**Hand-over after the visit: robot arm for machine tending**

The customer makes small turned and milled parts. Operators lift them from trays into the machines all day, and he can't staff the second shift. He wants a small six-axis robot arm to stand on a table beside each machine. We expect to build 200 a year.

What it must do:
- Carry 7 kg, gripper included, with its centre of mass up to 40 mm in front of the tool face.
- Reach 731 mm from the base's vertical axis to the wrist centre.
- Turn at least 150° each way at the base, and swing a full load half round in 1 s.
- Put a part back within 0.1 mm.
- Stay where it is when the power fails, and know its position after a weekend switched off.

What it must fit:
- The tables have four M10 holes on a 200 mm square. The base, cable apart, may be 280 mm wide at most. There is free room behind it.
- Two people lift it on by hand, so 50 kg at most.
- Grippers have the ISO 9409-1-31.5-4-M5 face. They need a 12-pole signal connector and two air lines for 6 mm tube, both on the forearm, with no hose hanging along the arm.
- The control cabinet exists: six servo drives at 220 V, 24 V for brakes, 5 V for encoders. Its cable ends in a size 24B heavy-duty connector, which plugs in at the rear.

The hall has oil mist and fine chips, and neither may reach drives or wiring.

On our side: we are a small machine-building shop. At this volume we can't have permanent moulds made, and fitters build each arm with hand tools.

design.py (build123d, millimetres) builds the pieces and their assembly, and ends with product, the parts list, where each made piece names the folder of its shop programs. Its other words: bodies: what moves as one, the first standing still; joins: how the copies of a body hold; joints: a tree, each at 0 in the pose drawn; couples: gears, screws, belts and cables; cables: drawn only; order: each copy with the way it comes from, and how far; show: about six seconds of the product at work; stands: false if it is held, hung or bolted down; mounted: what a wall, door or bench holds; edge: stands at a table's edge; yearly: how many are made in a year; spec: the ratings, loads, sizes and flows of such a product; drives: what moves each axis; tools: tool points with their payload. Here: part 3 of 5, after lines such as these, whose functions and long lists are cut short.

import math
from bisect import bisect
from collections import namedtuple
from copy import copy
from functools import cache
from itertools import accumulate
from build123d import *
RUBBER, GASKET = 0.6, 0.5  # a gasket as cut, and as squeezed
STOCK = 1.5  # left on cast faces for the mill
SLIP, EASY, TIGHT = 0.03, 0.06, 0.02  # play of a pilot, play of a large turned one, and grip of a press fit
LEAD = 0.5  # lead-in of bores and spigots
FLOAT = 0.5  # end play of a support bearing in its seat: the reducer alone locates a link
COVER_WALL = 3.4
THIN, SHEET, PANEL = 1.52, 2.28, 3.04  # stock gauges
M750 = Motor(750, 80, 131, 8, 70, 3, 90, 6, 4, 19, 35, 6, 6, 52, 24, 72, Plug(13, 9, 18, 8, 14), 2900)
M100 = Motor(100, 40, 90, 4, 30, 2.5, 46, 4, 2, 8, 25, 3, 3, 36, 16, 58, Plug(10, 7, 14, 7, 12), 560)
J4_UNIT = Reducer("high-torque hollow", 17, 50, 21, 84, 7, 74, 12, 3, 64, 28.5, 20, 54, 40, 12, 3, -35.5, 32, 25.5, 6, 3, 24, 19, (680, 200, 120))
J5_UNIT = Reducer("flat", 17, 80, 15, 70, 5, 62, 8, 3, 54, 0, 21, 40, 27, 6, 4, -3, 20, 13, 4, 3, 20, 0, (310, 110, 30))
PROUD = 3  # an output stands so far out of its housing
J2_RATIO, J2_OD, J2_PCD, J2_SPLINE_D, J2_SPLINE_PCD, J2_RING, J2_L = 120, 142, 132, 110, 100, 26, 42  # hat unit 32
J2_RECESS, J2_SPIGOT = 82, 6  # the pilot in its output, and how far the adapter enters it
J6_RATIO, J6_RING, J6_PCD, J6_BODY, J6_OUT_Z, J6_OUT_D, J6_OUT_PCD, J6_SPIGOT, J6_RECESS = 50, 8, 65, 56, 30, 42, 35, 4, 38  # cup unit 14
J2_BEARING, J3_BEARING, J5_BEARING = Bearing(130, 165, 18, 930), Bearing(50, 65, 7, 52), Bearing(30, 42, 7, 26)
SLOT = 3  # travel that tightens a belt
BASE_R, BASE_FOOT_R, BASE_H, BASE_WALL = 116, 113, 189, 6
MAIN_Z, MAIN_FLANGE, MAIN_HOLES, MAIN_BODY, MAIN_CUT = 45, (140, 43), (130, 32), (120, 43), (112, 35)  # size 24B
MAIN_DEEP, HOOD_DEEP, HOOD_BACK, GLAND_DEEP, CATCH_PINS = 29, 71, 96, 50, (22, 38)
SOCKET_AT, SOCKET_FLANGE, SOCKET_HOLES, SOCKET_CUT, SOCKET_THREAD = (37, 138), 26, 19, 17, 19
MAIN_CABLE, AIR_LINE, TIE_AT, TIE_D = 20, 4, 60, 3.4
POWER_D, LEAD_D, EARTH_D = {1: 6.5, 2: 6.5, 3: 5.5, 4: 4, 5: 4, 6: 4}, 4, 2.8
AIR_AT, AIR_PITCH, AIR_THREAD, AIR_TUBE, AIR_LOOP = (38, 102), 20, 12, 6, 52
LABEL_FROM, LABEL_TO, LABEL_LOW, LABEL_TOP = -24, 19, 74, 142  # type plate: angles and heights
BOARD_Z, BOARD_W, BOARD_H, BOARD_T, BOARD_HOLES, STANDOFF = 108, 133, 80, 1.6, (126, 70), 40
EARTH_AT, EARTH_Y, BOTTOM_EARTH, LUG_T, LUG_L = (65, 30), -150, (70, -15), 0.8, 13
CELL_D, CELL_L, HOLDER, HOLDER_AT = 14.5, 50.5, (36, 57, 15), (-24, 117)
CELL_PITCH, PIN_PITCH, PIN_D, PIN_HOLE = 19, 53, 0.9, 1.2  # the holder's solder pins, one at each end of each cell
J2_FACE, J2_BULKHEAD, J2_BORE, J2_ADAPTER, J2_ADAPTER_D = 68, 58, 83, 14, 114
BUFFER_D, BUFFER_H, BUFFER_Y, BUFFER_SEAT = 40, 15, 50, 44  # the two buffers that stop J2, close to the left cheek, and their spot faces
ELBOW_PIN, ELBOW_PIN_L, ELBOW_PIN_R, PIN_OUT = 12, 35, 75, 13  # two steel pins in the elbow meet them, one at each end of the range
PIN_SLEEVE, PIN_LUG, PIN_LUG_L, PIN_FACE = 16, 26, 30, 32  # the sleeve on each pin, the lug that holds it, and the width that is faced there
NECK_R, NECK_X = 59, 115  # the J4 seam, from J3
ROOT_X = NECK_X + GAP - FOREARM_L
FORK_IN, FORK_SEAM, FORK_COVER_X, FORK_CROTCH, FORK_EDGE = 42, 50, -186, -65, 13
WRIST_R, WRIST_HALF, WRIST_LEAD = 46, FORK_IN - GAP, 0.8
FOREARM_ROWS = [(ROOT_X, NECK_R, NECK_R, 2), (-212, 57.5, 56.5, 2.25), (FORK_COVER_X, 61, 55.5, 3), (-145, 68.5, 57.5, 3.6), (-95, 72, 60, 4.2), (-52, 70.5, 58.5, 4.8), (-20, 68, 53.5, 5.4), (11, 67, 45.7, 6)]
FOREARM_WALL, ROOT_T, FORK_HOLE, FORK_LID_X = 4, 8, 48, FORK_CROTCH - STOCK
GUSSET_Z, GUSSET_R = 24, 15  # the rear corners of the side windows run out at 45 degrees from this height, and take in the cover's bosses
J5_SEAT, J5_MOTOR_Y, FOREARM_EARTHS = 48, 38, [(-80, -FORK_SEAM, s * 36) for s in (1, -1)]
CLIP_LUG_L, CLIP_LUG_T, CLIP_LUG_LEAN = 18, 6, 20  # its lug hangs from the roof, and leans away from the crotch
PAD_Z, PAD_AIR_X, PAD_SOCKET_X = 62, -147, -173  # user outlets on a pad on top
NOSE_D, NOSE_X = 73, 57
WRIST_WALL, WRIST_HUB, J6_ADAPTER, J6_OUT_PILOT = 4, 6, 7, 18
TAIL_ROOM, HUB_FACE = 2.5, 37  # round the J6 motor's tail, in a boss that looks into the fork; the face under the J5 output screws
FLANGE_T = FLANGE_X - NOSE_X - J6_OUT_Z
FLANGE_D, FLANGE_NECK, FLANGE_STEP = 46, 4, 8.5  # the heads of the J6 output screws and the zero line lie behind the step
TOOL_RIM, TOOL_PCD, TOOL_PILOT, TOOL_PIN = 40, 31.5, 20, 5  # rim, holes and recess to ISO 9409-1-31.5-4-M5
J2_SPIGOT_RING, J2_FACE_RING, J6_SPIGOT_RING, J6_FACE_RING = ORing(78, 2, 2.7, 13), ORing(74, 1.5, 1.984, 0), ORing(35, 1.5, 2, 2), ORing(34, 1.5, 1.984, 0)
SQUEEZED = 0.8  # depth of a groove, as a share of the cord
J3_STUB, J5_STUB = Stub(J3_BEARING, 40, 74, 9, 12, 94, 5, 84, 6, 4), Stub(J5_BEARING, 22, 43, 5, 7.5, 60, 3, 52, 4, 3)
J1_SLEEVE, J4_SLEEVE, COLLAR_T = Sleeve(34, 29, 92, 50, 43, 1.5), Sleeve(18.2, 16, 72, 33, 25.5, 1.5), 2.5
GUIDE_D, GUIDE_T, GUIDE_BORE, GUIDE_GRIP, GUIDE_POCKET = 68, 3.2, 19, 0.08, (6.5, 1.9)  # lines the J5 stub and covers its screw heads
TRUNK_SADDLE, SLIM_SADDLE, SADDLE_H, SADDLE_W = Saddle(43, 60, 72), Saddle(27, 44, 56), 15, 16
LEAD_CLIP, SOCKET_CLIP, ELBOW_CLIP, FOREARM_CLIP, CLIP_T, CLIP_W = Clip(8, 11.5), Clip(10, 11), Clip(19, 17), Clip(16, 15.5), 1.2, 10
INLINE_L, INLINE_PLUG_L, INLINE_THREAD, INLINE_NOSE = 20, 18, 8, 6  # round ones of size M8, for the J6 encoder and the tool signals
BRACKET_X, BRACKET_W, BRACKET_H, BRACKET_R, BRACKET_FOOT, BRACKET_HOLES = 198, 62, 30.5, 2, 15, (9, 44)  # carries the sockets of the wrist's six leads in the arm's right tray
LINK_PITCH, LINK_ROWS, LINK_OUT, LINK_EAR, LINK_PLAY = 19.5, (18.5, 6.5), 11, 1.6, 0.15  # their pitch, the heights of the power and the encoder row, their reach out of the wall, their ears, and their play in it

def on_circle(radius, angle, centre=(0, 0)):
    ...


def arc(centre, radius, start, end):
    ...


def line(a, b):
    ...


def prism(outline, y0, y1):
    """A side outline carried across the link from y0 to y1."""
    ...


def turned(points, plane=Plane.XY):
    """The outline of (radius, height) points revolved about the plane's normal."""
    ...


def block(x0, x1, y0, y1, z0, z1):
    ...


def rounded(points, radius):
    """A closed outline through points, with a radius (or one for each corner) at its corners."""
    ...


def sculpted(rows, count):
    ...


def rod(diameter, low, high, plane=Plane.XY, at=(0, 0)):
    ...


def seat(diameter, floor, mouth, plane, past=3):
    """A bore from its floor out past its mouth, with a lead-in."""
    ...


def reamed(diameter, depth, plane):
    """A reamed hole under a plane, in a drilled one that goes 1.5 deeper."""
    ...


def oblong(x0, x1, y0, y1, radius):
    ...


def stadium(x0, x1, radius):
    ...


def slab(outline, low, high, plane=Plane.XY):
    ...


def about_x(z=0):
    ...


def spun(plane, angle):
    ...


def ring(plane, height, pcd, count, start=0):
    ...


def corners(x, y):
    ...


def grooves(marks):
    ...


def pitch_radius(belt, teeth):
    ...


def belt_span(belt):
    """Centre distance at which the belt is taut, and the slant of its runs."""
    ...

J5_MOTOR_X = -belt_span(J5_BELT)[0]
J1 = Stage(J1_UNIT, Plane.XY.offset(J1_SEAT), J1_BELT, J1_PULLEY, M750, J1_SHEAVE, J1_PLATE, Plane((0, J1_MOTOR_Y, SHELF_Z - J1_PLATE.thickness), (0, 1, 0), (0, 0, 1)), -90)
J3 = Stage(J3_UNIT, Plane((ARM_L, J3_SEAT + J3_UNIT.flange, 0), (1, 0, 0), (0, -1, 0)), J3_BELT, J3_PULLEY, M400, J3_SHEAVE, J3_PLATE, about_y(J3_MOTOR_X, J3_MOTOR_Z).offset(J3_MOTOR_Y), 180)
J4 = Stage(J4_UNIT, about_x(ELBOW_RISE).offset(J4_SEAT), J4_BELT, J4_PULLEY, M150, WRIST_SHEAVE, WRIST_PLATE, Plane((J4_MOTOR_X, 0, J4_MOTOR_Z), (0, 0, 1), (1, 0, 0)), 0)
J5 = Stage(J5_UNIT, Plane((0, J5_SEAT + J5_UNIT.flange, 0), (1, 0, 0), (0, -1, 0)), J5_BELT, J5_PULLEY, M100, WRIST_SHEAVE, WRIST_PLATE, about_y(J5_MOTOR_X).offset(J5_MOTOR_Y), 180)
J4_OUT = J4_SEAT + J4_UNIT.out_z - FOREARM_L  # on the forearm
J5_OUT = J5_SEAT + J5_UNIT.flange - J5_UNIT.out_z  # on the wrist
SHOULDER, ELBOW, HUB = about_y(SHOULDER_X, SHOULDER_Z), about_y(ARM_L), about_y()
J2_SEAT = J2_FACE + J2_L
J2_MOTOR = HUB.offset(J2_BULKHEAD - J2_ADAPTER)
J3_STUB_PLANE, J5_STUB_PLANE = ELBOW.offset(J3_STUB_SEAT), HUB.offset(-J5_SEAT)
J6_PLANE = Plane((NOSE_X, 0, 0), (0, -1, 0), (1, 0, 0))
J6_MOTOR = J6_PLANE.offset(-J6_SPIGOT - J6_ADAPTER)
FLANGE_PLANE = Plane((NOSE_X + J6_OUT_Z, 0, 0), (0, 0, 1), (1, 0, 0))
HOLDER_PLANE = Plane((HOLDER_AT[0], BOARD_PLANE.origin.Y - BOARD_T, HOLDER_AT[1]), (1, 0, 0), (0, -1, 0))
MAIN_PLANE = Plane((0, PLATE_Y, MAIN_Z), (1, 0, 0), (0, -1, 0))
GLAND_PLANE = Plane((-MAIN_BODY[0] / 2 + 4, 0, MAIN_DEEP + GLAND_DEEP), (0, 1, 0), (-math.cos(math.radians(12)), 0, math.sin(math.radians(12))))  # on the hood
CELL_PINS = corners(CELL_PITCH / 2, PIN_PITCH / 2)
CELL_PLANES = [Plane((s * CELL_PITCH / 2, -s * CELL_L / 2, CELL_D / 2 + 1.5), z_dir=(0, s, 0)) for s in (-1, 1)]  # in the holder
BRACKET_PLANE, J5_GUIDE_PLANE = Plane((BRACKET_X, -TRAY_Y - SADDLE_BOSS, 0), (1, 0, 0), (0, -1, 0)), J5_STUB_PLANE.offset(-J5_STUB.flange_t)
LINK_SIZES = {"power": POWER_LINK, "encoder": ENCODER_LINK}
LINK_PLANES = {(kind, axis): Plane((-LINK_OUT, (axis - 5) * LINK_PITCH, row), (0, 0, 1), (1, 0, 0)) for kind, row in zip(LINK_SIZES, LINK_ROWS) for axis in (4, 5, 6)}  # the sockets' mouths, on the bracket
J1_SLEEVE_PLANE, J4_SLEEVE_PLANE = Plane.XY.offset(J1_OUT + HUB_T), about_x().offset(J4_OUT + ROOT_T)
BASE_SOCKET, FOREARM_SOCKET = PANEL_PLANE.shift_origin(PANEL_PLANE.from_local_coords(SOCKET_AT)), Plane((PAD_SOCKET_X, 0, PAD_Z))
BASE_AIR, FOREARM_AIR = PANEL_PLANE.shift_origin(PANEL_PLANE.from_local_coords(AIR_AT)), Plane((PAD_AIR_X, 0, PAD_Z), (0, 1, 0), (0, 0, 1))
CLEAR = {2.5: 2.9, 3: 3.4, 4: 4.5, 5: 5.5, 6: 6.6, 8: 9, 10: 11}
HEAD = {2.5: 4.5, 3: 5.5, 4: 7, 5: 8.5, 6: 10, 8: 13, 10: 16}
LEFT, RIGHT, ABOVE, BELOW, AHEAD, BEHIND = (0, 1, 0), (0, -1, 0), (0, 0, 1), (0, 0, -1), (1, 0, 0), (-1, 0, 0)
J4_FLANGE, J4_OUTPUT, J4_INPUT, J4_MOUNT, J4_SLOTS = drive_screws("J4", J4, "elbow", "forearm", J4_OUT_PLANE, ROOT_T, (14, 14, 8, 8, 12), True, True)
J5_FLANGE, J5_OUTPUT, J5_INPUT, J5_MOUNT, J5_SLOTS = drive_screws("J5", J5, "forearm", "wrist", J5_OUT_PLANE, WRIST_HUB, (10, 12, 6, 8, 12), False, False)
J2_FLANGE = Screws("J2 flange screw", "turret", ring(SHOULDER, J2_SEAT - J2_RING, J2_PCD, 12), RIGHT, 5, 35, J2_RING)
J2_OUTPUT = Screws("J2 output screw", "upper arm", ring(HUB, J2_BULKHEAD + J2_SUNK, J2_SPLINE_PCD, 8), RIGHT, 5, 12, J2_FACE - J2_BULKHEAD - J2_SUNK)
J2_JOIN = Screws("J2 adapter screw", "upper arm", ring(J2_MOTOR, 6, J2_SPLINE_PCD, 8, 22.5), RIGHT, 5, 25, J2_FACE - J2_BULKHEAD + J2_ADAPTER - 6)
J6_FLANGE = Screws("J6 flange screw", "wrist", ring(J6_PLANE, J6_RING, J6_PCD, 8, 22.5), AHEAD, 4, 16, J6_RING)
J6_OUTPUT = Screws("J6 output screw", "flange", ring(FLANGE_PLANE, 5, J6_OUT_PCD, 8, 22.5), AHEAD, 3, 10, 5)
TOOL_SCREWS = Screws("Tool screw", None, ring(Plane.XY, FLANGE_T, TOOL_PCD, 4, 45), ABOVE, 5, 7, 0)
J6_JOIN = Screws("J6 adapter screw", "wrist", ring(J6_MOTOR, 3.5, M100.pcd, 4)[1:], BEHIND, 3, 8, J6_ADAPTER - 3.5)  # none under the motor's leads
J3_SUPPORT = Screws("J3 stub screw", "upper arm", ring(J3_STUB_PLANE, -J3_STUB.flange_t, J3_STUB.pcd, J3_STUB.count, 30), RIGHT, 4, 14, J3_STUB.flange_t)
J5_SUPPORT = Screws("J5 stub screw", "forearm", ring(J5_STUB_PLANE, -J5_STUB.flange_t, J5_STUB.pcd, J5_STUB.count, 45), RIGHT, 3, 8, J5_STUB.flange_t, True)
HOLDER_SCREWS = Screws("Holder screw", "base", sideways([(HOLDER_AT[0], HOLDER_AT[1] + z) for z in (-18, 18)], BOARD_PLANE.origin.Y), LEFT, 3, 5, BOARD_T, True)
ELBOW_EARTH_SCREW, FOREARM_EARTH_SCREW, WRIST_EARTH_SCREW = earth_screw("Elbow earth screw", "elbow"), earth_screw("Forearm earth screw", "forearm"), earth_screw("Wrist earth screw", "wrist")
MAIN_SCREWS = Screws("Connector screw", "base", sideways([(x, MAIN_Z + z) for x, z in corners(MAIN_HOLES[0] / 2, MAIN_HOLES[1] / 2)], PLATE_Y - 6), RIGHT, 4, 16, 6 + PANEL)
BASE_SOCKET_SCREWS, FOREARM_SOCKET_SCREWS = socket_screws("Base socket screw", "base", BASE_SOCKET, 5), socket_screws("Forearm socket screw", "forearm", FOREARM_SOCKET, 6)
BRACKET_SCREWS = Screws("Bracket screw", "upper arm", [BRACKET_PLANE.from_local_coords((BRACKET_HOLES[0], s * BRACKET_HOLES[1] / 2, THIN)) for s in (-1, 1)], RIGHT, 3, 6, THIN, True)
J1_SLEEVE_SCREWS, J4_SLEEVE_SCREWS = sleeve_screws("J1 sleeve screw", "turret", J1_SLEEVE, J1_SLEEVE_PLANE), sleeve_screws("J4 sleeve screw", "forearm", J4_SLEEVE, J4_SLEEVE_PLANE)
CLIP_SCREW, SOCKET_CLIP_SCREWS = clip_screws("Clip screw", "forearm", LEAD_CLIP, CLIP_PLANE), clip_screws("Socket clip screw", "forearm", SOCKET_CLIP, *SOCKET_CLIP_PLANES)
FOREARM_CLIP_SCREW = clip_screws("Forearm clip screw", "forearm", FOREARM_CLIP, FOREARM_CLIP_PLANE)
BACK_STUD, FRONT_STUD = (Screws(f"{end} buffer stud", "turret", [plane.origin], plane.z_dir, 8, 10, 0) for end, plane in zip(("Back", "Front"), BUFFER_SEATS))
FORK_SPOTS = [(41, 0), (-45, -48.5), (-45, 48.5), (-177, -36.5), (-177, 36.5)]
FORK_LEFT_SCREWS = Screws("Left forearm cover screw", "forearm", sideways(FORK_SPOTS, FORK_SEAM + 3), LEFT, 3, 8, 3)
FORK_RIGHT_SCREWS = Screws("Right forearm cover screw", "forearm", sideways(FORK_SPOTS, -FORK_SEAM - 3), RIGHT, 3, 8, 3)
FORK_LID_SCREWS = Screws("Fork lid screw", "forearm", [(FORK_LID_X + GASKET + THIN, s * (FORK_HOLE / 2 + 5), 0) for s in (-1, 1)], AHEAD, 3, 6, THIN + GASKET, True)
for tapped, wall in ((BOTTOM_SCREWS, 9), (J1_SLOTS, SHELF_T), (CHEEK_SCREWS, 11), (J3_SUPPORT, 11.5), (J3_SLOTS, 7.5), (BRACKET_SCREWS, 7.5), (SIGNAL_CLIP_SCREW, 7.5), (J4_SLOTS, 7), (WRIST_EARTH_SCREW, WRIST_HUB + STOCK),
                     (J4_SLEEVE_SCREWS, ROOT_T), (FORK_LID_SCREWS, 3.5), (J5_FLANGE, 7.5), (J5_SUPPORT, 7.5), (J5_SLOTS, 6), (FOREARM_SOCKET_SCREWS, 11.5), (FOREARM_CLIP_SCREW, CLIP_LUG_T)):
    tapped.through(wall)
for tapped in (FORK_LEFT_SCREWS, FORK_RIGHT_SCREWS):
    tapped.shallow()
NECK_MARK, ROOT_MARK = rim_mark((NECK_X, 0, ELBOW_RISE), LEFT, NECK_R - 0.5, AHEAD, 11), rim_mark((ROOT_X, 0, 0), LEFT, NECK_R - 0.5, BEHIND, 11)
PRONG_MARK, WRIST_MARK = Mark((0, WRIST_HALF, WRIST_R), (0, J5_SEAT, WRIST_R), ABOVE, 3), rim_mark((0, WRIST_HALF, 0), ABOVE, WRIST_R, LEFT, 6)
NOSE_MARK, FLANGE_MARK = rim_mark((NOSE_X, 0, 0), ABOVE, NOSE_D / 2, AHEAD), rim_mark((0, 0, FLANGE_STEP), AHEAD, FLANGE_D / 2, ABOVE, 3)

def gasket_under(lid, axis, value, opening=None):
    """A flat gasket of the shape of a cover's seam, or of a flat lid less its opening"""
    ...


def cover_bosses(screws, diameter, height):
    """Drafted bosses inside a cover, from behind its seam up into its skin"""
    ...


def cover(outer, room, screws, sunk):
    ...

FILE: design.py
# ================================================================ forearm
@cache
def forearm_body(wall=0):
    """The forearm with its covers; its tip is a barrel about J5 with rounded edges."""
    rows = [(x, half - wall, wall - high, high - wall, n) for x, half, high, n in FOREARM_ROWS]
    _, half, _, _, n = rows[-1]
    radius, edge = WRIST_R + 1 - wall, FORK_EDGE - wall
    for turn in (29, 44, 56, 66, 75, 83):
        x, z = on_circle(radius, 90 - turn)
        over = max(0, x - radius + edge)
        rows.append((x, half - edge + math.sqrt(edge ** 2 - over ** 2), -z, z, n))
    return sculpted(rows, 30)


def fork_gap(wall=0):
    x = FORK_CROTCH - wall
    inner, outer = 35 - 0.6 * wall, 48 - 0.6 * wall
    side = [(x - 27, -80), (x - 24, -outer), (x, -inner), (x, inner), (x - 24, outer), (x - 27, 80), (80, 80), (80, -80)]
    return prism(rounded(side, [0, 5 + wall, 7, 7, 5 + wall, 0, 0, 0]), -FORK_IN - wall * 0.8, FORK_IN + wall * 0.8)


def cover_side(side, y, x=FORK_COVER_X, lean=0.03):
    """What lies beyond a forearm cover's seam; a cover's end leans for draft."""
    return slab(Wire.make_polygon([(x, side * y), (90, side * y), (90, side * 90), (x + lean * (90 - y), side * 90)]), -90, 90)


@cache
def forearm_outer():
    with BuildPart() as forearm:
        add(forearm_body())
        add([cover_side(s, FORK_SEAM, FORK_COVER_X - 0.6, 0) for s in (-1, 1)], mode=Mode.SUBTRACT)
        add(fork_gap(), mode=Mode.SUBTRACT)
        pad = lambda grow: oblong(PAD_SOCKET_X - 16 - grow, PAD_AIR_X + 12 + grow, -21 - grow, 21 + grow, 6 + grow)
        add(Solid.make_loft([Pos(0, 0, 53) * pad(5), Pos(0, 0, PAD_Z) * pad(0)], True))
    return forearm.part


def window_land():
    """The land under the rear end of a forearm cover, with a gusset into the roof and one into the floor"""
    back, edge, top = FORK_COVER_X - 5, FORK_COVER_X + 4, NECK_R
    half = [(edge, GUSSET_Z), (edge + top - GUSSET_Z, top), (back, top)]
    return rounded(half + [(x, -z) for x, z in reversed(half)], [GUSSET_R, 0, 0, 0, 0, GUSSET_R])


@cache
def forearm_room():
    """The root wall, the ledges of the J5 motor, the lug of the clip and the seats in both cheeks"""
    root = J4_OUT + ROOT_T + STOCK
    with BuildPart() as room:
        add(forearm_body(FOREARM_WALL) & block(root, 90, -FORK_SEAM - 4, FORK_SEAM + 4, -90, 90))
        add([prism(window_land(), s * (FORK_SEAM - FOREARM_WALL), s * 90) for s in (-1, 1)], mode=Mode.SUBTRACT)
        add(fork_gap(5), mode=Mode.SUBTRACT)
        add([rod(J5_UNIT.od + 2, 0, J5_SEAT + STOCK, HUB), rod(J5_STUB.flange + 2, -J5_SEAT - STOCK, 0, HUB)], mode=Mode.SUBTRACT)
        add([rod(9.5, *sorted((s * (FORK_IN - 4), s * 60)), Plane.XZ, spot) for s, spots in ((-1, FORK_SPOTS), (1, FORK_SPOTS + CLIP_SCREW.spots() + SOCKET_CLIP_SCREWS.spots() + FOREARM_EARTH_SCREW.spots())) for spot in spots], mode=Mode.SUBTRACT)
        add([block(J5_MOTOR_X - 15, J5_MOTOR_X + 15, J5_MOTOR_Y - 6, J5_MOTOR_Y + STOCK, s * 23, s * 70) for s in (-1, 1)], mode=Mode.SUBTRACT)
        add(slab(stadium(0, CLIP_LUG_L, CLIP_W / 2), -CLIP_LUG_T, STOCK, spun(Plane(FOREARM_CLIP_SCREW.far_side()[0].origin, ABOVE, RIGHT), CLIP_LUG_LEAN)), mode=Mode.SUBTRACT)
        add([rod(J5_UNIT.body - 2 * STOCK, FORK_IN - 8, FORK_SEAM + 2, HUB), rod(J5_STUB.pilot - 2 * STOCK, -FORK_SEAM - 2, 8 - FORK_IN, HUB)])
        add([rod(FORK_HOLE, FORK_CROTCH - 9, FORK_CROTCH + 8, about_x()), rod(J4_SLEEVE.od - 4, ROOT_X - 8, root + 1, about_x())])
    return room.part


def fork_lid_outline(grow=0):
    y, z = FORK_HOLE / 2 + 10 + grow, FORK_HOLE / 2 + 3 + grow
    return oblong(-y, y, -z, z, 16 + grow)


def make_forearm():
    with BuildPart() as forearm:
        add(forearm_outer())
        add(forearm_room(), mode=Mode.SUBTRACT)
        add([seat(J4_UNIT.out_d, J4_OUT, ROOT_X, about_x()), rod(FORK_HOLE - 1, J4_OUT + ROOT_T, J4_OUT + ROOT_T + 3, about_x())], mode=Mode.SUBTRACT)
        add(seat(J4_SLEEVE.od, J4_OUT - 1, J4_OUT + ROOT_T, about_x(), 1), mode=Mode.SUBTRACT)
        add(slab(fork_lid_outline(0.5), FORK_LID_X, FORK_CROTCH + 1, Plane.YZ), mode=Mode.SUBTRACT)
        add([rod(J5_UNIT.od + 3, J5_SEAT, FORK_SEAM + 1, HUB), rod(J5_STUB.flange + 3, -FORK_SEAM - 1, -J5_SEAT, HUB)], mode=Mode.SUBTRACT)
        add([seat(J5_UNIT.body, FORK_IN - 1, J5_SEAT, HUB, 1), seat(J5_STUB.pilot, 1 - FORK_IN, -J5_SEAT, HUB, 1)], mode=Mode.SUBTRACT)
        add(prism(oblong(J5_MOTOR_X - 20, J5_MOTOR_X + 20, -36, 36, 5), J5_MOTOR_Y, J5_MOTOR_Y + 3), mode=Mode.SUBTRACT)
        add([rod(SOCKET_CUT, -14, 1, FOREARM_SOCKET), *(rod(AIR_THREAD, -14, 1, FOREARM_AIR, (s * AIR_PITCH / 2, 0)) for s in (-1, 1))], mode=Mode.SUBTRACT)
        add(FOREARM_CLIP_SCREW.spot_faces(12, FOREARM_CLIP_SCREW.grip) + FOREARM_CLIP_SCREW.threads(), mode=Mode.SUBTRACT)
        add(J4_OUTPUT.holes() + J5_FLANGE.threads() + J5_SUPPORT.threads() + J5_SLOTS.threads() + FORK_LEFT_SCREWS.threads() + FORK_RIGHT_SCREWS.threads() + FORK_LID_SCREWS.threads()
            + FOREARM_SOCKET_SCREWS.threads() + J4_SLEEVE_SCREWS.threads() + CLIP_SCREW.threads() + SOCKET_CLIP_SCREWS.threads() + FOREARM_EARTH_SCREW.threads() + grooves([ROOT_MARK, PRONG_MARK]), mode=Mode.SUBTRACT)
    return forearm.part


def forearm_cover_outer():
    return forearm_body() & cover_side(1, FORK_SEAM + GASKET)


def forearm_cover_room():
    with BuildPart() as room:
        add(forearm_body(COVER_WALL) & cover_side(1, FORK_SEAM - 1, FORK_COVER_X + COVER_WALL))
        add(cover_bosses(FORK_LEFT_SCREWS, 10.2, 20), mode=Mode.SUBTRACT)
    return room.part


@cache
def make_left_forearm_cover():
    return cover(forearm_cover_outer(), forearm_cover_room(), FORK_LEFT_SCREWS, 20)


def make_right_forearm_cover():
    with BuildPart() as part:
        add(mirror(make_left_forearm_cover(), Plane.XZ, mode=Mode.PRIVATE))
    return part.part


def make_forearm_gasket():
    return gasket_under(make_left_forearm_cover(), "Y", FORK_SEAM + GASKET)


def make_fork_lid():
    """Closes the hole through which the J4 output screws are driven"""
    with BuildPart() as lid:
        add(slab(fork_lid_outline(), FORK_LID_X + GASKET, FORK_LID_X + GASKET + THIN, Plane.YZ))
        add(FORK_LID_SCREWS.holes(), mode=Mode.SUBTRACT)
    return lid.part


def make_fork_gasket():
    return gasket_under(make_fork_lid(), "X", FORK_LID_X + GASKET, rod(FORK_HOLE, FORK_LID_X - 1, FORK_LID_X + 1, about_x()))


# ================================================================ wrist
def motor_tail(wall=0):
    """The room round the J6 motor's encoder, or with wall the boss that holds it"""
    r, end, bevel = M100.cap / 2 + TAIL_ROOM + wall, J6_MOTOR.origin.X - M100.length - TAIL_ROOM - wall, 1.5 + 0.6 * wall
    return turned([(0, end - 0.6), (2, end - 0.6), (r - bevel, end), (r, end + bevel), (r, 0), (0, 0)], about_x())


@cache
def wrist_outer():
    with BuildPart() as wrist:
        add(rod(2 * WRIST_R, -WRIST_HALF, WRIST_HALF, spun(HUB, 180)))
        add(rod(NOSE_D, 0, NOSE_X, about_x()))
        fillet(wrist.edges().filter_by(GeomType.BSPLINE), 2.5)
        add(motor_tail(WRIST_WALL))
    return wrist.part


@cache
def wrist_room():
    """The room of the J6 motor between the J5 hub and the bearing seat"""
    r, hub, bearing_in = WRIST_R - WRIST_WALL, J5_OUT - WRIST_HUB - STOCK, -J5_SEAT + J5_STUB.reach + J5_BEARING.width
    with BuildPart() as room:
        add(turned([(0, -WRIST_HALF - 8), (J5_BEARING.od / 2 - 2, -WRIST_HALF - 8), (J5_BEARING.od / 2 - 2, bearing_in + 3), (J5_BEARING.od / 2 + 4, bearing_in + 3), (J5_BEARING.od / 2 + 7, -35), (r - 3, -35), (r, -32),
                    (r, 32), (r - 3, 35), (35, 35), (33, 29), (24, hub), (0, hub)], HUB))
        add([rod(J6_BODY - 2 * STOCK, 26, NOSE_X + 8, about_x()), motor_tail()])
    return room.part


def make_wrist_body():
    with BuildPart() as wrist:
        add(wrist_outer())
        add(wrist_room(), mode=Mode.SUBTRACT)
        add(rod(J5_UNIT.body + 2, J5_OUT + 2, WRIST_HALF + 1, HUB), mode=Mode.SUBTRACT)
        add([seat(J5_UNIT.out_d, J5_OUT, J5_OUT + 2, HUB, 1), *WRIST_EARTH_SCREW.spot_faces(HUB_FACE, LUG_T)], mode=Mode.SUBTRACT)
        for s in (-1, 1):  # lead-in to the fork
            add(turned([(WRIST_R - WRIST_LEAD, s * WRIST_HALF), (WRIST_R + 0.5, s * WRIST_HALF), (WRIST_R + 0.5, s * (WRIST_HALF - WRIST_LEAD - 0.5))], HUB), mode=Mode.SUBTRACT)
        add([seat(J5_BEARING.od, -J5_SEAT + J5_STUB.reach + J5_BEARING.width + FLOAT, -WRIST_HALF, HUB), seat(J6_BODY, 34, NOSE_X, about_x())], mode=Mode.SUBTRACT)
        add(J5_OUTPUT.holes() + J6_FLANGE.threads() + WRIST_EARTH_SCREW.threads() + grooves([WRIST_MARK, NOSE_MARK]), mode=Mode.SUBTRACT)
    return wrist.part


# ================================================================ plates, adapters, pulleys and guides
def tube(od, bore, low, high, edge=LEAD):
    """A ring with its four edges broken."""
    r, b = od / 2, bore / 2
    return turned([(b + edge, low), (r - edge, low), (r, low + edge), (r, high - edge), (r - edge, high), (b + edge, high), (b, high - edge), (b, low + edge)])


def plate_outline(plate, motor):
    x, y, ear, side = plate.length / 2, plate.width / 2, plate.ear / 2, motor.side / 2 + 1
    if ear == x:
        return oblong(-x, x, -y, y, 4)
    half = [(x, -side), (x, side), (ear, side), (ear, y), (-ear, y), (-ear, side)]
    return rounded(half + [(-a, -b) for a, b in half], [3, 3, 2, 3, 3, 2] * 2)

def motor_plate(stage):
    """Takes a motor on its pilot, and slides in four slots to tighten the belt."""
    plate, motor = stage.plate, stage.motor
    with BuildPart() as part:
        add(slab(plate_outline(plate, motor), 0, plate.thickness))
        with BuildSketch():
            with Locations(corners(plate.slot_x, plate.slot_y)):
                SlotCenterToCenter(2 * SLOT, CLEAR[plate.screw] + 0.1)
            with PolarLocations(motor.pcd / 2, 4, 45):
                Circle(motor.screw / 2)
        extrude(amount=plate.thickness, mode=Mode.SUBTRACT)
        add(seat(motor.pilot, plate.thickness + 1, 0, Plane.XY), mode=Mode.SUBTRACT)
    return part.part


def make_j1_motor_plate():
    return motor_plate(J1)


def make_j3_motor_plate():
    return motor_plate(J3)


def make_wrist_motor_plate():
    return motor_plate(J5)


def groove_root(seal, bore):
    return bore - 2 * SQUEEZED * seal.cord


def ring_grooves(spigot_ring, bore, shoulder, face_ring):
    """An adapter's two grooves: in the spigot that enters a bore, and in the face under the motor."""
    root, low, high = groove_root(spigot_ring, bore) / 2, *(shoulder + spigot_ring.at + s * spigot_ring.width / 2 for s in (-1, 1))
    inner, outer, depth = *((face_ring.bore + face_ring.cord + s * face_ring.width) / 2 for s in (-1, 1)), SQUEEZED * face_ring.cord
    return [turned([(root, low), (bore, low), (bore, high), (root, high)]), turned([(inner, -1), (outer, -1), (outer, depth), (inner, depth)])]


def j2_adapter_outline():
    r, spigot, top, bore = J2_ADAPTER_D / 2, (J2_RECESS - SLIP) / 2, J2_ADAPTER + J2_FACE - J2_BULKHEAD + J2_SPIGOT, M750.pilot / 2
    return ([(r - LEAD, 0), (r, LEAD), (r, J2_ADAPTER - LEAD), (r - LEAD, J2_ADAPTER), (spigot, J2_ADAPTER), (spigot, top - 1), (spigot - 1, top)],
            [(bore + LEAD, top), (bore, top - LEAD), (bore, LEAD), (bore + LEAD, 0)])


def make_j2_adapter():
    """Passes the arm's bulkhead with clearance, centres the J2 motor in the reducer's own pilot, and shuts the grease in."""
    outside, inside = j2_adapter_outline()
    with BuildPart() as adapter:
        add(turned(outside + inside))
        add(ring_grooves(J2_SPIGOT_RING, J2_RECESS, J2_ADAPTER, J2_FACE_RING), mode=Mode.SUBTRACT)
        add(J2_JOIN.seen_from(J2_MOTOR).holes(7), mode=Mode.SUBTRACT)
        add([rod(M750.screw, -1, J2_ADAPTER + 1, at=on_circle(M750.pcd / 2, 45 + 90 * k)) for k in range(4)], mode=Mode.SUBTRACT)
    return adapter.part


def j6_adapter_outline():
    r, spigot, top, bore = J6_BODY / 2 - 0.5, (J6_RECESS - SLIP) / 2, J6_ADAPTER + 4.5, M100.pilot / 2
    return ([(r - 0.3, 0), (r, 0.3), (r, J6_ADAPTER - 0.3), (r - 0.3, J6_ADAPTER), (spigot, J6_ADAPTER), (spigot, top - LEAD), (spigot - LEAD, top)],
            [(bore + LEAD, top), (bore, top - LEAD), (bore, LEAD), (bore + LEAD, 0)])


def make_j6_adapter():
    outside, inside = j6_adapter_outline()
    with BuildPart() as adapter:
        add(turned(outside + inside))
        add(ring_grooves(J6_SPIGOT_RING, J6_RECESS, J6_ADAPTER, J6_FACE_RING), mode=Mode.SUBTRACT)
        add(J6_JOIN.seen_from(J6_MOTOR).holes(4), mode=Mode.SUBTRACT)
        add([rod(M100.screw, -1, J6_ADAPTER + 1, at=on_circle(M100.pcd / 2, a)) for a in (45, 225)], mode=Mode.SUBTRACT)
    return adapter.part


def stub_outline(stub):
    r, pilot, journal, bore = stub.flange / 2, (stub.pilot - EASY) / 2, stub.bearing.bore / 2 + 0.005, stub.bore / 2  # journal k5
    back, top = -stub.flange_t, stub.reach + stub.bearing.width
    return ([(r - LEAD, back), (r, back + LEAD), (r, -LEAD), (r - LEAD, 0), (pilot, 0), (pilot, stub.pilot_l - LEAD), (pilot - LEAD, stub.pilot_l), (journal + 2, stub.pilot_l), (journal + 2, stub.reach),
             (journal, stub.reach), (journal, top - LEAD), (journal - LEAD, top)],
            [(bore + 1.5, top), (bore, top - 1.5), (bore, back + 4), (bore + 4, back)])


def hollow_stub(stub, screws, plane):
    """Carries a link's free side in a ball bearing, and lets the harness through on the axis."""
    outside, inside = stub_outline(stub)
    with BuildPart() as part:
        add(turned(outside + inside))
        add(screws.seen_from(plane).holes(), mode=Mode.SUBTRACT)
    return part.part


def make_j3_stub():
    return hollow_stub(J3_STUB, J3_SUPPORT, J3_STUB_PLANE)


def make_j5_stub():
    return hollow_stub(J5_STUB, J5_SUPPORT, J5_STUB_PLANE)


def tool_flange_outline():
    r, rim, neck, spigot, pilot, bore, top = FLANGE_D / 2, (TOOL_RIM - SLIP) / 2, J6_OUT_D / 2, (J6_OUT_PILOT - SLIP) / 2, TOOL_PILOT / 2, 6, FLANGE_T
    return ([(spigot - LEAD, -2), (spigot, LEAD - 2), (spigot, 0), (neck, 0), (neck, FLANGE_NECK), (r - LEAD, FLANGE_NECK), (r, FLANGE_NECK + LEAD), (r, FLANGE_STEP - LEAD), (r - LEAD, FLANGE_STEP),
             (rim, FLANGE_STEP), (rim, top - 1), (rim - 1, top)],
            [(pilot + LEAD, top), (pilot, top - LEAD), (pilot, top - 6), (bore, top - 6), (bore, -2)])


def make_tool_flange():
    outside, inside = tool_flange_outline()
    with BuildPart() as flange:
        add(turned(outside + inside))
        add(J6_OUTPUT.seen_from(FLANGE_PLANE).holes(11) + TOOL_SCREWS.threads(), mode=Mode.SUBTRACT)
        add([reamed(TOOL_PIN, 6, Plane((TOOL_PCD / 2, 0, FLANGE_T))), FLANGE_MARK.groove()], mode=Mode.SUBTRACT)
    return flange.part


def tip_radius(belt, teeth):
    return pitch_radius(belt, teeth) - belt.profile.land


def groove_radius(belt, teeth):
    """The circle on which the centres of a pulley's round grooves lie."""
    return tip_radius(belt, teeth) - belt.profile.depth + belt.profile.groove / 2


def toothed(belt, teeth):
    with BuildSketch() as wheel:
        Circle(tip_radius(belt, teeth))
        with PolarLocations(groove_radius(belt, teeth), teeth):
            Circle(belt.profile.groove / 2, mode=Mode.SUBTRACT)
        with PolarLocations(tip_radius(belt, teeth) + belt.profile.flare_at, teeth):
            Circle(belt.profile.flare / 2, mode=Mode.SUBTRACT)
    return wheel.sketch


def pulley_bore(stage):
    """Inside a reducer's pulley: the room for the screw heads, the web, and the seat for the input shaft."""
    pulley, r, bore = stage.pulley, stage.unit.in_d / 2, stage.pulley.bore / 2
    heads = [(r, -pulley.back), (r, -pulley.web)] if pulley.back > pulley.web else []
    return [*heads, (bore, -pulley.web), (bore, 0), (r, 0), (r, pulley.front - 0.3), (r + 0.3, pulley.front)]


def reducer_pulley(stage):
    pulley = stage.pulley
    with BuildPart() as part:
        extrude(Plane.XY.offset(-pulley.back) * toothed(stage.belt, stage.belt.reducer_teeth), pulley.back + pulley.front)
        add(turned([(0, -pulley.back), *pulley_bore(stage), (0, pulley.front)]), mode=Mode.SUBTRACT)
        add(stage.screws[2].seen_from(stage.pulley_plane).holes(), mode=Mode.SUBTRACT)
    return part.part


def make_j1_pulley():
    return reducer_pulley(J1)


def make_j3_pulley():
    return reducer_pulley(J3)


def make_j4_pulley():
    return reducer_pulley(J4)


def make_j5_pulley():
    return reducer_pulley(J5)


def sleeve_outline(sleeve):
    r, collar, bore, end, top = sleeve.od / 2 - 0.1, sleeve.collar / 2, sleeve.bore / 2, -sleeve.length, COLLAR_T
    return ([(r - 0.3, end), (r, end + 0.3), (r, 0), (collar, 0), (collar, top - 0.3), (collar - 0.3, top)],
            [(bore + sleeve.mouth, top), (bore, top - sleeve.mouth), (bore, end + 0.4), (bore + 0.4, end)])


def cable_sleeve(sleeve, screws, plane):
    """Keeps the harness off the spinning bore of a hollow reducer; the harness lies loose in it."""
    outside, inside = sleeve_outline(sleeve)
    with BuildPart() as part:
        add(turned(outside + inside))
        add(screws.seen_from(plane).holes(), mode=Mode.SUBTRACT)
    return part.part


def make_j1_sleeve():
    return cable_sleeve(J1_SLEEVE, J1_SLEEVE_SCREWS, J1_SLEEVE_PLANE)


def make_j4_sleeve():
    return cable_sleeve(J4_SLEEVE, J4_SLEEVE_SCREWS, J4_SLEEVE_PLANE)


def j5_guide_outline():
    r, spigot, bore, top = GUIDE_D / 2, (J5_STUB.bore + GUIDE_GRIP) / 2, GUIDE_BORE / 2, J5_STUB.flange_t + J5_STUB.reach + J5_BEARING.width
    return ([(r - 1, -GUIDE_T), (r, 1 - GUIDE_T), (r, -0.3), (r - 0.3, 0), (spigot + 3.5, 0), (spigot, 3.5), (spigot, top - LEAD), (spigot - LEAD, top)],
            [(bore + LEAD, top), (bore, top - LEAD), (bore, 5 - GUIDE_T), (bore + 5, -GUIDE_T)])


def make_j5_guide():
    """Pressed into the J5 stub: the coil of the wrist's leads slides on its smooth face, over the screw heads, and turns into its bell mouth."""
    outside, inside = j5_guide_outline()
    with BuildPart() as guide:
        add(turned(outside + inside))
        add([rod(GUIDE_POCKET[0], 0, GUIDE_POCKET[1], plane) for plane in J5_SUPPORT.seen_from(J5_GUIDE_PLANE).planes], mode=Mode.SUBTRACT)
    return guide.part


def saddle(size):
    """Clamps the harness, in its wrap, on the fixed side of a joint."""
    x, end, r = size.span / 2, size.length / 2, THIN
    half = [(x, SADDLE_H), (x, 0), (end, 0), (end, THIN), (x + THIN, THIN), (x + THIN, SADDLE_H + THIN)]
    radii = [r, r + THIN, 0, 0, r, r + THIN]
    with BuildPart() as part:
        add(prism(rounded(half + [(-a, b) for a, b in half[::-1]], radii + radii[::-1]), -SADDLE_W / 2, SADDLE_W / 2))
        with GridLocations(size.pitch, 0, 2, 1):
            Hole(CLEAR[4] / 2)
    return part.part


def make_cable_saddle():
    return saddle(TRUNK_SADDLE)


def make_arm_saddle():
    return saddle(SLIM_SADDLE)


def link_openings():
    """The bracket's openings for the sockets, each as its middle across and up the wall, its width and its height."""
    return [(plane.origin.Y, plane.origin.Z + socket_height(LINK_SIZES[kind]) / 2, LINK_SIZES[kind].width + 2 * (LINK_EAR + LINK_PLAY), socket_height(LINK_SIZES[kind]) + 2 * LINK_PLAY)
            for (kind, _), plane in LINK_PLANES.items()]


def make_harness_bracket():
    """Holds the sockets at which the two lengths of each wrist lead meet, power apart from encoders."""
    angle = [(0, 0), (BRACKET_FOOT, 0), (BRACKET_FOOT, THIN), (THIN, THIN), (THIN, BRACKET_H), (0, BRACKET_H)]
    with BuildPart() as bracket:
        add(prism(rounded(angle, [2 * THIN, 0, 0, THIN, 0, 0]), -BRACKET_W / 2, BRACKET_W / 2))
        fillet(bracket.edges().filter_by(Axis.X).group_by(Axis.Z)[-1], BRACKET_R)
        with BuildSketch(Plane.YZ):
            for across, up, width, height in link_openings():
                with Locations((across, up)):
                    Rectangle(width, height)
        extrude(amount=THIN, mode=Mode.SUBTRACT)
        add(BRACKET_SCREWS.seen_from(BRACKET_PLANE).holes(), mode=Mode.SUBTRACT)
    return bracket.part


# ================================================================ bought: motors, reducers, bearings and belts
LATCH_T, LATCH_W, BARB, SOCKET_WALL = 0.8, 4, 0.4, 1.1


def socket_height(plug):
    return plug.height - LATCH_T - 0.1


def plug_nose(plug, key, play=0):
    """What enters a socket, along Z from its mouth; one corner is cut off as a key, on the side that key gives."""
    low, high, half = SOCKET_WALL - play, socket_height(plug) - SOCKET_WALL + play, plug.width / 2 - SOCKET_WALL + play
    return slab(Wire.make_polygon([(low, -key * half), (high, -key * half), (high, key * half), (low + 1.5, key * half), (low, key * (half - 1.5))]), 0, plug.nose + play)


def latch_barb(plug, play=0):
    top, half = plug.height - LATCH_T, LATCH_W / 2 + play
    return prism(Wire.make_polygon([(top, plug.nose - play), (top - 0.1 - BARB - play, plug.nose - play), (top - 0.1 - BARB - play, plug.nose + 0.5), (top, plug.nose + 2.5 + 5 * play)]), -half, half)


def plug_socket(plug, key):
    with BuildPart() as socket:
        add(block(0, socket_height(plug), -plug.width / 2, plug.width / 2, 0, plug.socket))
        add([plug_nose(plug, key, 0.08), latch_barb(plug, 0.08)], mode=Mode.SUBTRACT)
    return socket.part


def latched_plug(plug, key):
    """A keyed plug; its latch reaches over the socket and drops into a notch."""
    with BuildPart() as part:
        add([block(0.2, plug.height, -plug.width / 2, plug.width / 2, -plug.length, 0), plug_nose(plug, key)])
        add([block(plug.height - LATCH_T, plug.height, -LATCH_W / 2, LATCH_W / 2, 0, plug.nose + 2.5), latch_barb(plug)])
    return part.part


def plug_place(motor, key):
    """The mouth of a motor's power (key 1) or encoder socket (key -1), in the motor's coordinates."""
    return Pos(motor.side / 2, key * (motor.plug.width + 1) / 2, -motor.mouth)


def panel_socket(link, key):
    """A socket that is pushed through the bracket up to its flange; two sprung ears open in front of the wall."""
    side, ear, wall = link.width / 2, link.width / 2 + LINK_EAR, LINK_OUT + THIN
    arm = [(side - 0.5, 2), (ear - 0.8, 2), (ear, 3.5), (ear, 7), (ear + 0.7, LINK_OUT - 0.05), (ear - 0.8, LINK_OUT - 0.05), (ear - 0.8, 3.5), (side - 0.5, 3.5)]
    flange = [(side - 0.5, LINK_OUT + 0.4), (ear, LINK_OUT + 0.4), (ear, wall), (ear + 1.4, wall), (ear + 1.4, wall + 1.5), (side - 0.5, wall + 1.5)]
    with BuildPart() as socket:
        add(plug_socket(link, key))
        add([slab(Wire.make_polygon([(s * y, z) for y, z in outline]), 2.5, socket_height(link) - 2.5, Plane.YZ) for outline in (arm, flange) for s in (-1, 1)])
    return socket.part


def make_inline_socket(key):
    """Ends a lead of signals; the plug screws into it."""
    with BuildPart() as socket:
        add(tube(SOCKET_CLIP.bore, LEAD_D, 0, INLINE_L, 0.4))
        add([rod(INLINE_THREAD, 0, INLINE_NOSE + 1.5), block(-0.6, 0.6, 0, key * 3, INLINE_NOSE, INLINE_NOSE + 5)], mode=Mode.SUBTRACT)
    return socket.part


def make_inline_plug():
    with BuildPart() as plug:
        add([tube(SOCKET_CLIP.bore, LEAD_D, -INLINE_PLUG_L, 0, 0.4), tube(INLINE_THREAD, LEAD_D, -1, INLINE_NOSE, 0.4)])
    return plug.part


@cache
def motor_case(motor):
    body = motor.cap_l - motor.length
    with BuildPart() as case:
        with BuildSketch():
            Rectangle(motor.side, motor.side)
            Circle(0.675 * motor.side, mode=Mode.INTERSECT)
        extrude(amount=body)
        with BuildSketch(Plane.XY.offset(-motor.flange)):
            with PolarLocations(motor.pcd / 2 + 10, 4, 45):
                SlotCenterToCenter(20, HEAD[motor.screw] + 1.2)
        extrude(amount=body, mode=Mode.SUBTRACT)
        add([tube(motor.pilot - SLIP, motor.shaft + 1, -1, motor.pilot_h, 0.3), rod(motor.cap, -motor.length, body)])
        if motor.plug:
            add([plug_place(motor, key) * plug_socket(motor.plug, key) for key in (1, -1)])
        else:
            add(block(motor.side / 2 - 1, motor.side / 2 + LEAD_D + 0.6, -LEAD_D - 1.5, LEAD_D + 1.5, -motor.mouth, 10 - motor.mouth))  # grommet of the flying leads
        add([rod(CLEAR[motor.screw], -motor.flange, 0, at=on_circle(motor.pcd / 2, 45 + 360 * k / motor.holes)) for k in range(motor.holes)], mode=Mode.SUBTRACT)
        add([rod(motor.shaft + 0.2, -20, 1), rod(motor.shaft + 6.2, -20, -11.9)], mode=Mode.SUBTRACT)
    return case.part


def key_top(motor):
    return motor.shaft / 2 + 0.4 * motor.key


def keyed_bore(motor, low, high):
    return [rod(motor.shaft, low, high), block(0, key_top(motor) + 0.2, -motor.key / 2, motor.key / 2, low, high)]


@cache
def motor_shaft(motor):
    r = (motor.shaft - SLIP) / 2
    with BuildPart() as shaft:
        add(turned([(0, -19.9), (r + 3, -19.9), (r + 3, -12), (r, -12), (r, motor.out - LEAD), (r - LEAD, motor.out), (0, motor.out)]))
        add(block(0, key_top(motor), SLIP - motor.key / 2, motor.key / 2 - SLIP, motor.pilot_h + 2, motor.out - 1))
        add(rod(motor.end, motor.out - 2 * motor.end, motor.out), mode=Mode.SUBTRACT)
    return shaft.part


def set_screw_plane(stage):
    """The top of the set screw that bears on the motor's key, in the pulley's coordinates."""
    sheave = stage.sheave
    return Plane((key_top(stage.motor) + sheave.screw_l, 0, -sheave.face / 2 - sheave.rim - sheave.hub_l / 2), z_dir=AHEAD)


def motor_pulley(stage):
    belt, sheave, half = stage.belt, stage.sheave, stage.sheave.face / 2
    rim = 2 * tip_radius(belt, belt.motor_teeth) + 4.5
    with BuildPart() as pulley:
        extrude(toothed(belt, belt.motor_teeth), half, both=True)
        add([rod(rim, half, half + sheave.rim), rod(rim, -half - sheave.rim, -half), rod(sheave.hub, -half - sheave.rim - sheave.hub_l, -half)])
        add(keyed_bore(stage.motor, -30, 30) + [rod(sheave.screw, -sheave.screw_l, 10, set_screw_plane(stage))], mode=Mode.SUBTRACT)
    return pulley.part


def belt_point(belt, s, h):
    """The point s along the loop, clockwise from the top of the reducer's pulley, and h outside the pitch line."""
    r1, r2, (span, a) = pitch_radius(belt, belt.reducer_teeth), pitch_radius(belt, belt.motor_teeth), belt_span(belt)
    run, wrap = span * math.cos(a), r2 * (math.pi - 2 * a)
    if s < run:
        return (r1 + h) * math.sin(a) + s * math.cos(a), (r1 + h) * math.cos(a) - s * math.sin(a)
    if s < run + wrap:
        return on_circle(r2 + h, 90 - math.degrees(a + (s - run) / r2), (span, 0))
    if s < 2 * run + wrap:
        s -= run + wrap
        return span + (r2 + h) * math.sin(a) - s * math.cos(a), -(r2 + h) * math.cos(a) - s * math.sin(a)
    return on_circle(r1 + h, math.degrees(a - (s - 2 * run - wrap) / r1) - 90)


def timing_belt(belt):
    form, (span, slant) = belt.profile, belt_span(belt)
    teeth = [[belt_point(belt, (k + 0.5) * form.pitch + side * 0.42 * form.groove, -form.land - (form.depth - 0.1) * (side == 0)) for side in (-1, 0, 1)] for k in range(belt.teeth)]
    inside = Wire([e for tooth, after in zip(teeth, teeth[1:] + teeth[:1]) for e in (Edge.make_three_point_arc(*tooth), line(tooth[2], after[0]))])
    turn = 90 - math.degrees(slant)
    big, small = arc((0, 0), pitch_radius(belt, belt.reducer_teeth) + form.back, turn, 360 - turn), arc((span, 0), pitch_radius(belt, belt.motor_teeth) + form.back, -turn, turn)
    with BuildPart() as loop:
        extrude(Face(Wire([big, line(big @ 1, small @ 0), small, line(small @ 1, big @ 0)]), [inside]), belt.width / 2, both=True)
    return loop.part


def output_low(unit):
    return unit.out_z - 12


def reducer_housing(stage):
    unit = stage.unit
    r, top, hole = (unit.body - SLIP) / 2, unit.out_z - PROUD, unit.in_d / 2 + 0.2
    below = [(r - LEAD, -unit.depth), (r, LEAD - unit.depth), (r, 0)] if unit.depth else []
    with BuildPart() as housing:
        add(turned([(hole, -unit.depth), *below, (unit.od / 2, 0), (unit.od / 2, unit.flange), (r, unit.flange), (r, top - LEAD), (r - LEAD, top), (unit.out_d / 2 + 0.2, top),
                    (unit.out_d / 2 + 0.2, output_low(unit) - 0.2), (hole, output_low(unit) - 0.2)]))
        add(stage.screws[0].seen_from(stage.plane).holes(), mode=Mode.SUBTRACT)
    return housing.part


def output_threads(stage):
    """The output's tapped holes, as the driven link's screws find them."""
    unit, screws = stage.unit, copy(stage.screws[1])
    screws.planes = [Plane(point) for point in ring(Plane.XY, unit.out_z + screws.grip, unit.out_pcd, unit.out_count)]
    return screws


def reducer_output(stage):
    unit = stage.unit
    with BuildPart() as output:
        add(tube(unit.out_d - SLIP, unit.shaft + 0.4 if unit.bore else 12, output_low(unit), unit.out_z))
        add(output_threads(stage).threads(), mode=Mode.SUBTRACT)
    return output.part


def reducer_input(stage):
    unit = stage.unit
    r, bore, step = (unit.in_d - SLIP) / 2, unit.bore / 2, output_low(unit) - 0.4
    nose = [(unit.shaft / 2, step), (unit.shaft / 2, unit.out_z - 1), (bore, unit.out_z - 1)] if unit.bore else [(0, step)]
    with BuildPart() as shaft:
        add(turned([(bore, unit.in_z), (r - 0.3, unit.in_z), (r, unit.in_z + 0.3), (r, step), *nose]))
        add(stage.screws[2].seen_from(stage.input_plane).threads(), mode=Mode.SUBTRACT)
    return shaft.part


def make_j2_reducer_housing():
    r, low, inner = (J2_OD - SLIP) / 2, J2_SEAT - J2_RING, J2_SPLINE_D / 2 + 0.2
    with BuildPart() as housing:
        add(turned([(inner, low), (r, low), (r, J2_SEAT - LEAD), (r - LEAD, J2_SEAT), (0, J2_SEAT), (0, J2_SEAT - 4), (inner, J2_SEAT - 4)]))
        add(J2_FLANGE.seen_from(SHOULDER).holes(), mode=Mode.SUBTRACT)
    return housing.part


def make_j2_reducer_output():
    with BuildPart() as output:
        add(tube(J2_SPLINE_D - SLIP, 80.4, J2_FACE, J2_SEAT - 4.2))
        add(seat(J2_RECESS, J2_FACE + J2_SPIGOT + 0.5, J2_FACE, Plane.XY), mode=Mode.SUBTRACT)
        add(J2_OUTPUT.seen_from(HUB).threads() + J2_JOIN.seen_from(HUB).threads(), mode=Mode.SUBTRACT)
    return output.part


def wave_generator(wave, motor):
    """Keyed to the motor's shaft, and drawn against its end by a screw, which takes the thrust of the flexspline.

    The Oldham coupling between hub and cam takes up the play of the two pilots, 0.03 off centre at most; it is drawn as one with them
    """
    with BuildPart() as cam:
        add([rod(wave.hub, wave.back, wave.cam), rod(wave.od, wave.cam, wave.front)])
        add([*keyed_bore(motor, wave.back, motor.out), rod(CLEAR[motor.end], motor.out, wave.front), rod(2 * motor.end + 1, motor.out + wave.web, wave.front)], mode=Mode.SUBTRACT)
    return cam.part


def make_j6_reducer_housing():
    r, top = (J6_BODY - SLIP) / 2, J6_OUT_Z - 0.5
    with BuildPart() as housing:
        add(turned([(J6_RECESS / 2, LEAD - J6_SPIGOT), (J6_RECESS / 2 + LEAD, -J6_SPIGOT), (r - LEAD, -J6_SPIGOT), (r, LEAD - J6_SPIGOT), (r, 0), (NOSE_D / 2, 0), (NOSE_D / 2, J6_RING - 0.3), (NOSE_D / 2 - 0.3, J6_RING), (r, J6_RING), (r, top - 0.8), (r - 0.8, top),
                    (J6_OUT_D / 2 + 0.2, top), (J6_OUT_D / 2 + 0.2, 17.8), (J6_RECESS / 2, 17.8)]))
        add([turned([(r - 0.4, z), (r + 0.1, z - 0.5), (r + 0.1, z + 0.5)]) for z in (J6_RING + 7, top - 7)], mode=Mode.SUBTRACT)  # seams of its rings
        add(J6_FLANGE.seen_from(J6_PLANE).holes() + J6_JOIN.seen_from(J6_PLANE).threads(), mode=Mode.SUBTRACT)
    return housing.part


def make_j6_reducer_output():
    with BuildPart() as output:
        add(rod(J6_OUT_D, 18, J6_OUT_Z))
        add([rod(J6_OUT_PILOT, J6_OUT_Z - 3, J6_OUT_Z)] + J6_OUTPUT.seen_from(J6_PLANE).threads(), mode=Mode.SUBTRACT)
    return output.part


def bearing_ring(bearing, inner):
    middle, w = (bearing.bore + bearing.od) / 2, bearing.width
    with BuildPart() as part:
        if inner:
            add([tube(middle - 0.2, bearing.bore, 0, w, 0.3), tube(middle + 2.8, middle - 2, w / 4 + 0.1, 3 * w / 4 - 0.1, 0.3)])
        else:
            add(tube(bearing.od, middle + 0.2, 0, w, 0.3))
            add(rod(middle + 3, w / 4, 3 * w / 4), mode=Mode.SUBTRACT)
    return part.part


# ================================================================ bought: connectors and fittings
def main_outline(size, radius):
    return oblong(-size[0] / 2, size[0] / 2, -size[1] / 2, size[1] / 2, radius)


def catch_pins(depth):
    return [rod(5, *sorted((s * (MAIN_BODY[0] / 2 - 3), s * (MAIN_BODY[0] / 2 + 4))), Plane.YZ, (0, depth)) for s in (-1, 1)]


def make_connector_housing():
    with BuildPart() as housing:
        add([slab(main_outline((MAIN_FLANGE[0] - 1, MAIN_FLANGE[1] - 1), 4), 2, 6), slab(main_outline(MAIN_BODY, 5), 2, MAIN_DEEP - 2), *catch_pins(CATCH_PINS[0])])
        add(slab(main_outline((104, 30), 2), -12, MAIN_DEEP + 8))  # insert
        add(MAIN_SCREWS.seen_from(MAIN_PLANE).holes(), mode=Mode.SUBTRACT)
    return housing.part


def make_connector_seal(size, low, holes):
    with BuildPart() as seal:
        add(slab(main_outline(size, 5), low, low + 2))
        add([slab(main_outline((104, 30), 2), low, low + 2), *holes], mode=Mode.SUBTRACT)
    return seal.part


def make_connector_hood():
    with BuildPart() as hood:
        add(Solid.make_loft([Pos(0, 0, MAIN_DEEP + deep) * main_outline((width, MAIN_BODY[1]), 2) for deep, width in ((0, MAIN_BODY[0]), (14, MAIN_BODY[0]), (HOOD_DEEP, HOOD_BACK))], True))
        fillet(hood.edges().group_by(Axis.Z)[-1], 1)
        add([rod(40, -10, 0, GLAND_PLANE), *catch_pins(CATCH_PINS[1])])
        add([slab(main_outline((104.4, 30.4), 2), MAIN_DEEP, MAIN_DEEP + 9), rod(32, -10, 1, GLAND_PLANE)], mode=Mode.SUBTRACT)
    return hood.part


def hexagon(flats, low, high):
    return slab(Wire.make_polygon([on_circle(flats / math.sqrt(3), 60 * k) for k in range(6)]), low, high)


def make_cable_gland():
    with BuildPart() as gland:
        add([hexagon(36, 0, 6), hexagon(36, 9, 19)])
        add(turned([(0, 0), (19, 0), (20.6, 1), (20.6, 18), (18, 19), (0, 19)]), mode=Mode.INTERSECT)
        add(turned([(0, -9), (16, -9), (16, 0), (17, 0), (17, 19), (17.8, 19), (17.3, 23), (14, 26), (0, 26)]))
        add(rod(MAIN_CABLE, -9, 26), mode=Mode.SUBTRACT)
    return gland.part


def make_connector_lever():
    """The stirrup that hooks over the pins of housing and hood."""
    x, (near, far), low = MAIN_BODY[0] / 2 + 0.5, CATCH_PINS, -MAIN_BODY[1] / 2 - 2.5
    side = rounded([(5, near - 6), (5, far + 6), (low + 8, far + 3), (low, far + 6), (low, near + 2), (low + 14, near - 2)], 2)
    with BuildPart() as lever:
        add([slab(side, s * x, s * x + 1.5 * s, Plane.YZ) if s > 0 else slab(side, -x - 1.5, -x, Plane.YZ) for s in (-1, 1)])
        add(block(-x - 1, x + 1, low, low + 1.5, near + 4, far + 4))
        for depth in CATCH_PINS:
            add([rod(5, -70, 70, Plane.YZ, (0, depth)), block(-70, 70, 0, 9, depth - 2.5, depth + 2.5)], mode=Mode.SUBTRACT)
    return lever.part


def make_lever_grip():
    low = -MAIN_BODY[1] / 2 - 2.5
    with BuildPart() as grip:
        add(slab(oblong(low - 7, low, CATCH_PINS[0] + 2, CATCH_PINS[1] + 26, 3), -MAIN_BODY[0] / 2 - 2, MAIN_BODY[0] / 2 + 2, Plane.YZ))
    return grip.part

def make_signal_socket():
    with BuildPart() as socket:
        add(slab(oblong(-SOCKET_FLANGE / 2, SOCKET_FLANGE / 2, -SOCKET_FLANGE / 2, SOCKET_FLANGE / 2, 3), 0, 2))
        add([rod(SOCKET_CUT - 0.3, -11, 0), rod(SOCKET_THREAD, 2, 14)])
        add(BASE_SOCKET_SCREWS.seen_from(BASE_SOCKET).holes() + [rod(14, 5, 14)], mode=Mode.SUBTRACT)
    return socket.part


def boot_stem():
    """The barbed stem on a signal plug that its boot is pushed over."""
    return turned([(0, 45), (3.5, 45), (3.5, 50), (4.3, 50), (3.5, 53), (0, 53)])


def make_signal_plug():
    with BuildPart() as plug:
        add(turned([(SOCKET_THREAD / 2, 6), (10.5, 6), (11, 6.5), (11, 19), (10.5, 19.5), (8.5, 19.5), (8.5, 22), (9.2, 22), (9.2, 36), (7.5, 39), (7.5, 46), (0, 46), (0, 14), (SOCKET_THREAD / 2, 14)]))
        add(slab(oblong(-11, 11, -3, 3, 1), 40, 45))  # cable clamp
        add(boot_stem())
    return plug.part


def make_plug_boot():
    with BuildPart() as boot:
        add(turned([(0, 46), (6.2, 46), (5.8, 56), (5, 67), (4, 68), (0, 68)]))
        add(boot_stem(), mode=Mode.SUBTRACT)
    return boot.part


def make_air_fitting():
    with BuildPart() as fitting:
        add([hexagon(14, 0, 4), turned([(0, -13), (AIR_THREAD / 2, -13), (AIR_THREAD / 2, 10), (5.5, 10.5), (4.2, 10.5), (4.2, 11.5), (5.3, 11.5), (5.3, 13), (0, 13)])])
        add([rod(AIR_TUBE, 2, 13), rod(3, -13, 2), rod(AIR_LINE, -13, -4)], mode=Mode.SUBTRACT)
    return fitting.part


def make_air_loop():
    """A short tube that joins the two air lines, and keeps dirt out of them while no tool is fitted."""
    r, top = AIR_PITCH / 2, AIR_LOOP - AIR_PITCH / 2
    with BuildPart() as loop:
        with BuildLine(Plane.XZ) as path:
            Line((-r, 2), (-r, top))
            ThreePointArc((-r, top), (0, top + r), (r, top))
            Line((r, top), (r, 2))
        with BuildSketch(Plane((-r, 0, 2))):
            Circle(AIR_TUBE / 2)
            Circle(AIR_TUBE / 2 - 1, mode=Mode.SUBTRACT)
        sweep(path=path.wire())
    return loop.part


def make_standoff():
    with BuildPart() as standoff:
        add(hexagon(5.5, 0, STANDOFF))
        add([rod(3, 0, 8), rod(3, STANDOFF - 8, STANDOFF)], mode=Mode.SUBTRACT)
    return standoff.part


def make_cell_holder():
    w, l, h = HOLDER
    with BuildPart() as holder:
        add(slab(oblong(-w / 2, w / 2, -l / 2, l / 2, 1.5), 0, h))
        for plane in CELL_PLANES:
            add([rod(CELL_D + 0.3, 0, CELL_L, plane), block(plane.origin.X - CELL_D / 2 + 0.3, plane.origin.X + CELL_D / 2 - 0.3, -CELL_L / 2, CELL_L / 2, plane.origin.Z, h)], mode=Mode.SUBTRACT)
        add([rod(PIN_D, -BOARD_T - 1.5, 0, at=pin) for pin in CELL_PINS])
        add(HOLDER_SCREWS.seen_from(HOLDER_PLANE).threads(), mode=Mode.SUBTRACT)
    return holder.part


def make_cell():
    with BuildPart() as cell:
        add([rod(CELL_D, 0, CELL_L - 1.2), rod(5, 0, CELL_L)])
    return cell.part


def make_earth_lug():
    with BuildPart() as lug:
        add([rod(8, 0, LUG_T), block(-2, 2, 0, 8, 0, LUG_T), block(-2, 2, 7, LUG_L, 0, 4)])
        add(rod(4.3, 0, LUG_T), mode=Mode.SUBTRACT)
    return lug.part


def make_type_plate():
    radii = [(BASE_FOOT_R + (BASE_R - BASE_FOOT_R) * z / BASE_H, z) for z in (LABEL_LOW, LABEL_TOP)]
    with BuildPart() as label:
        with BuildSketch(Plane.XZ):
            Polygon(*[(r + 0.3, z) for r, z in radii], *radii[::-1], align=None)
        revolve(axis=Axis.Z, revolution_arc=LABEL_TO - LABEL_FROM)
    return label.part


def make_buffer():
    with BuildPart() as buffer:
        add([turned([(0, 0), (BUFFER_D / 2, 0), (BUFFER_D / 2, BUFFER_H - 1.5), (BUFFER_D / 2 - 1.5, BUFFER_H), (0, BUFFER_H)]), rod(BACK_STUD.size, -BACK_STUD.length, 0)])
    return buffer.part


def make_stop_sleeve():
    """Drawn with its free bore, which the pin stretches."""
    with BuildPart() as sleeve:
        add(tube(PIN_SLEEVE, 0.97 * ELBOW_PIN, 0, PIN_OUT, 0.3))
    return sleeve.part
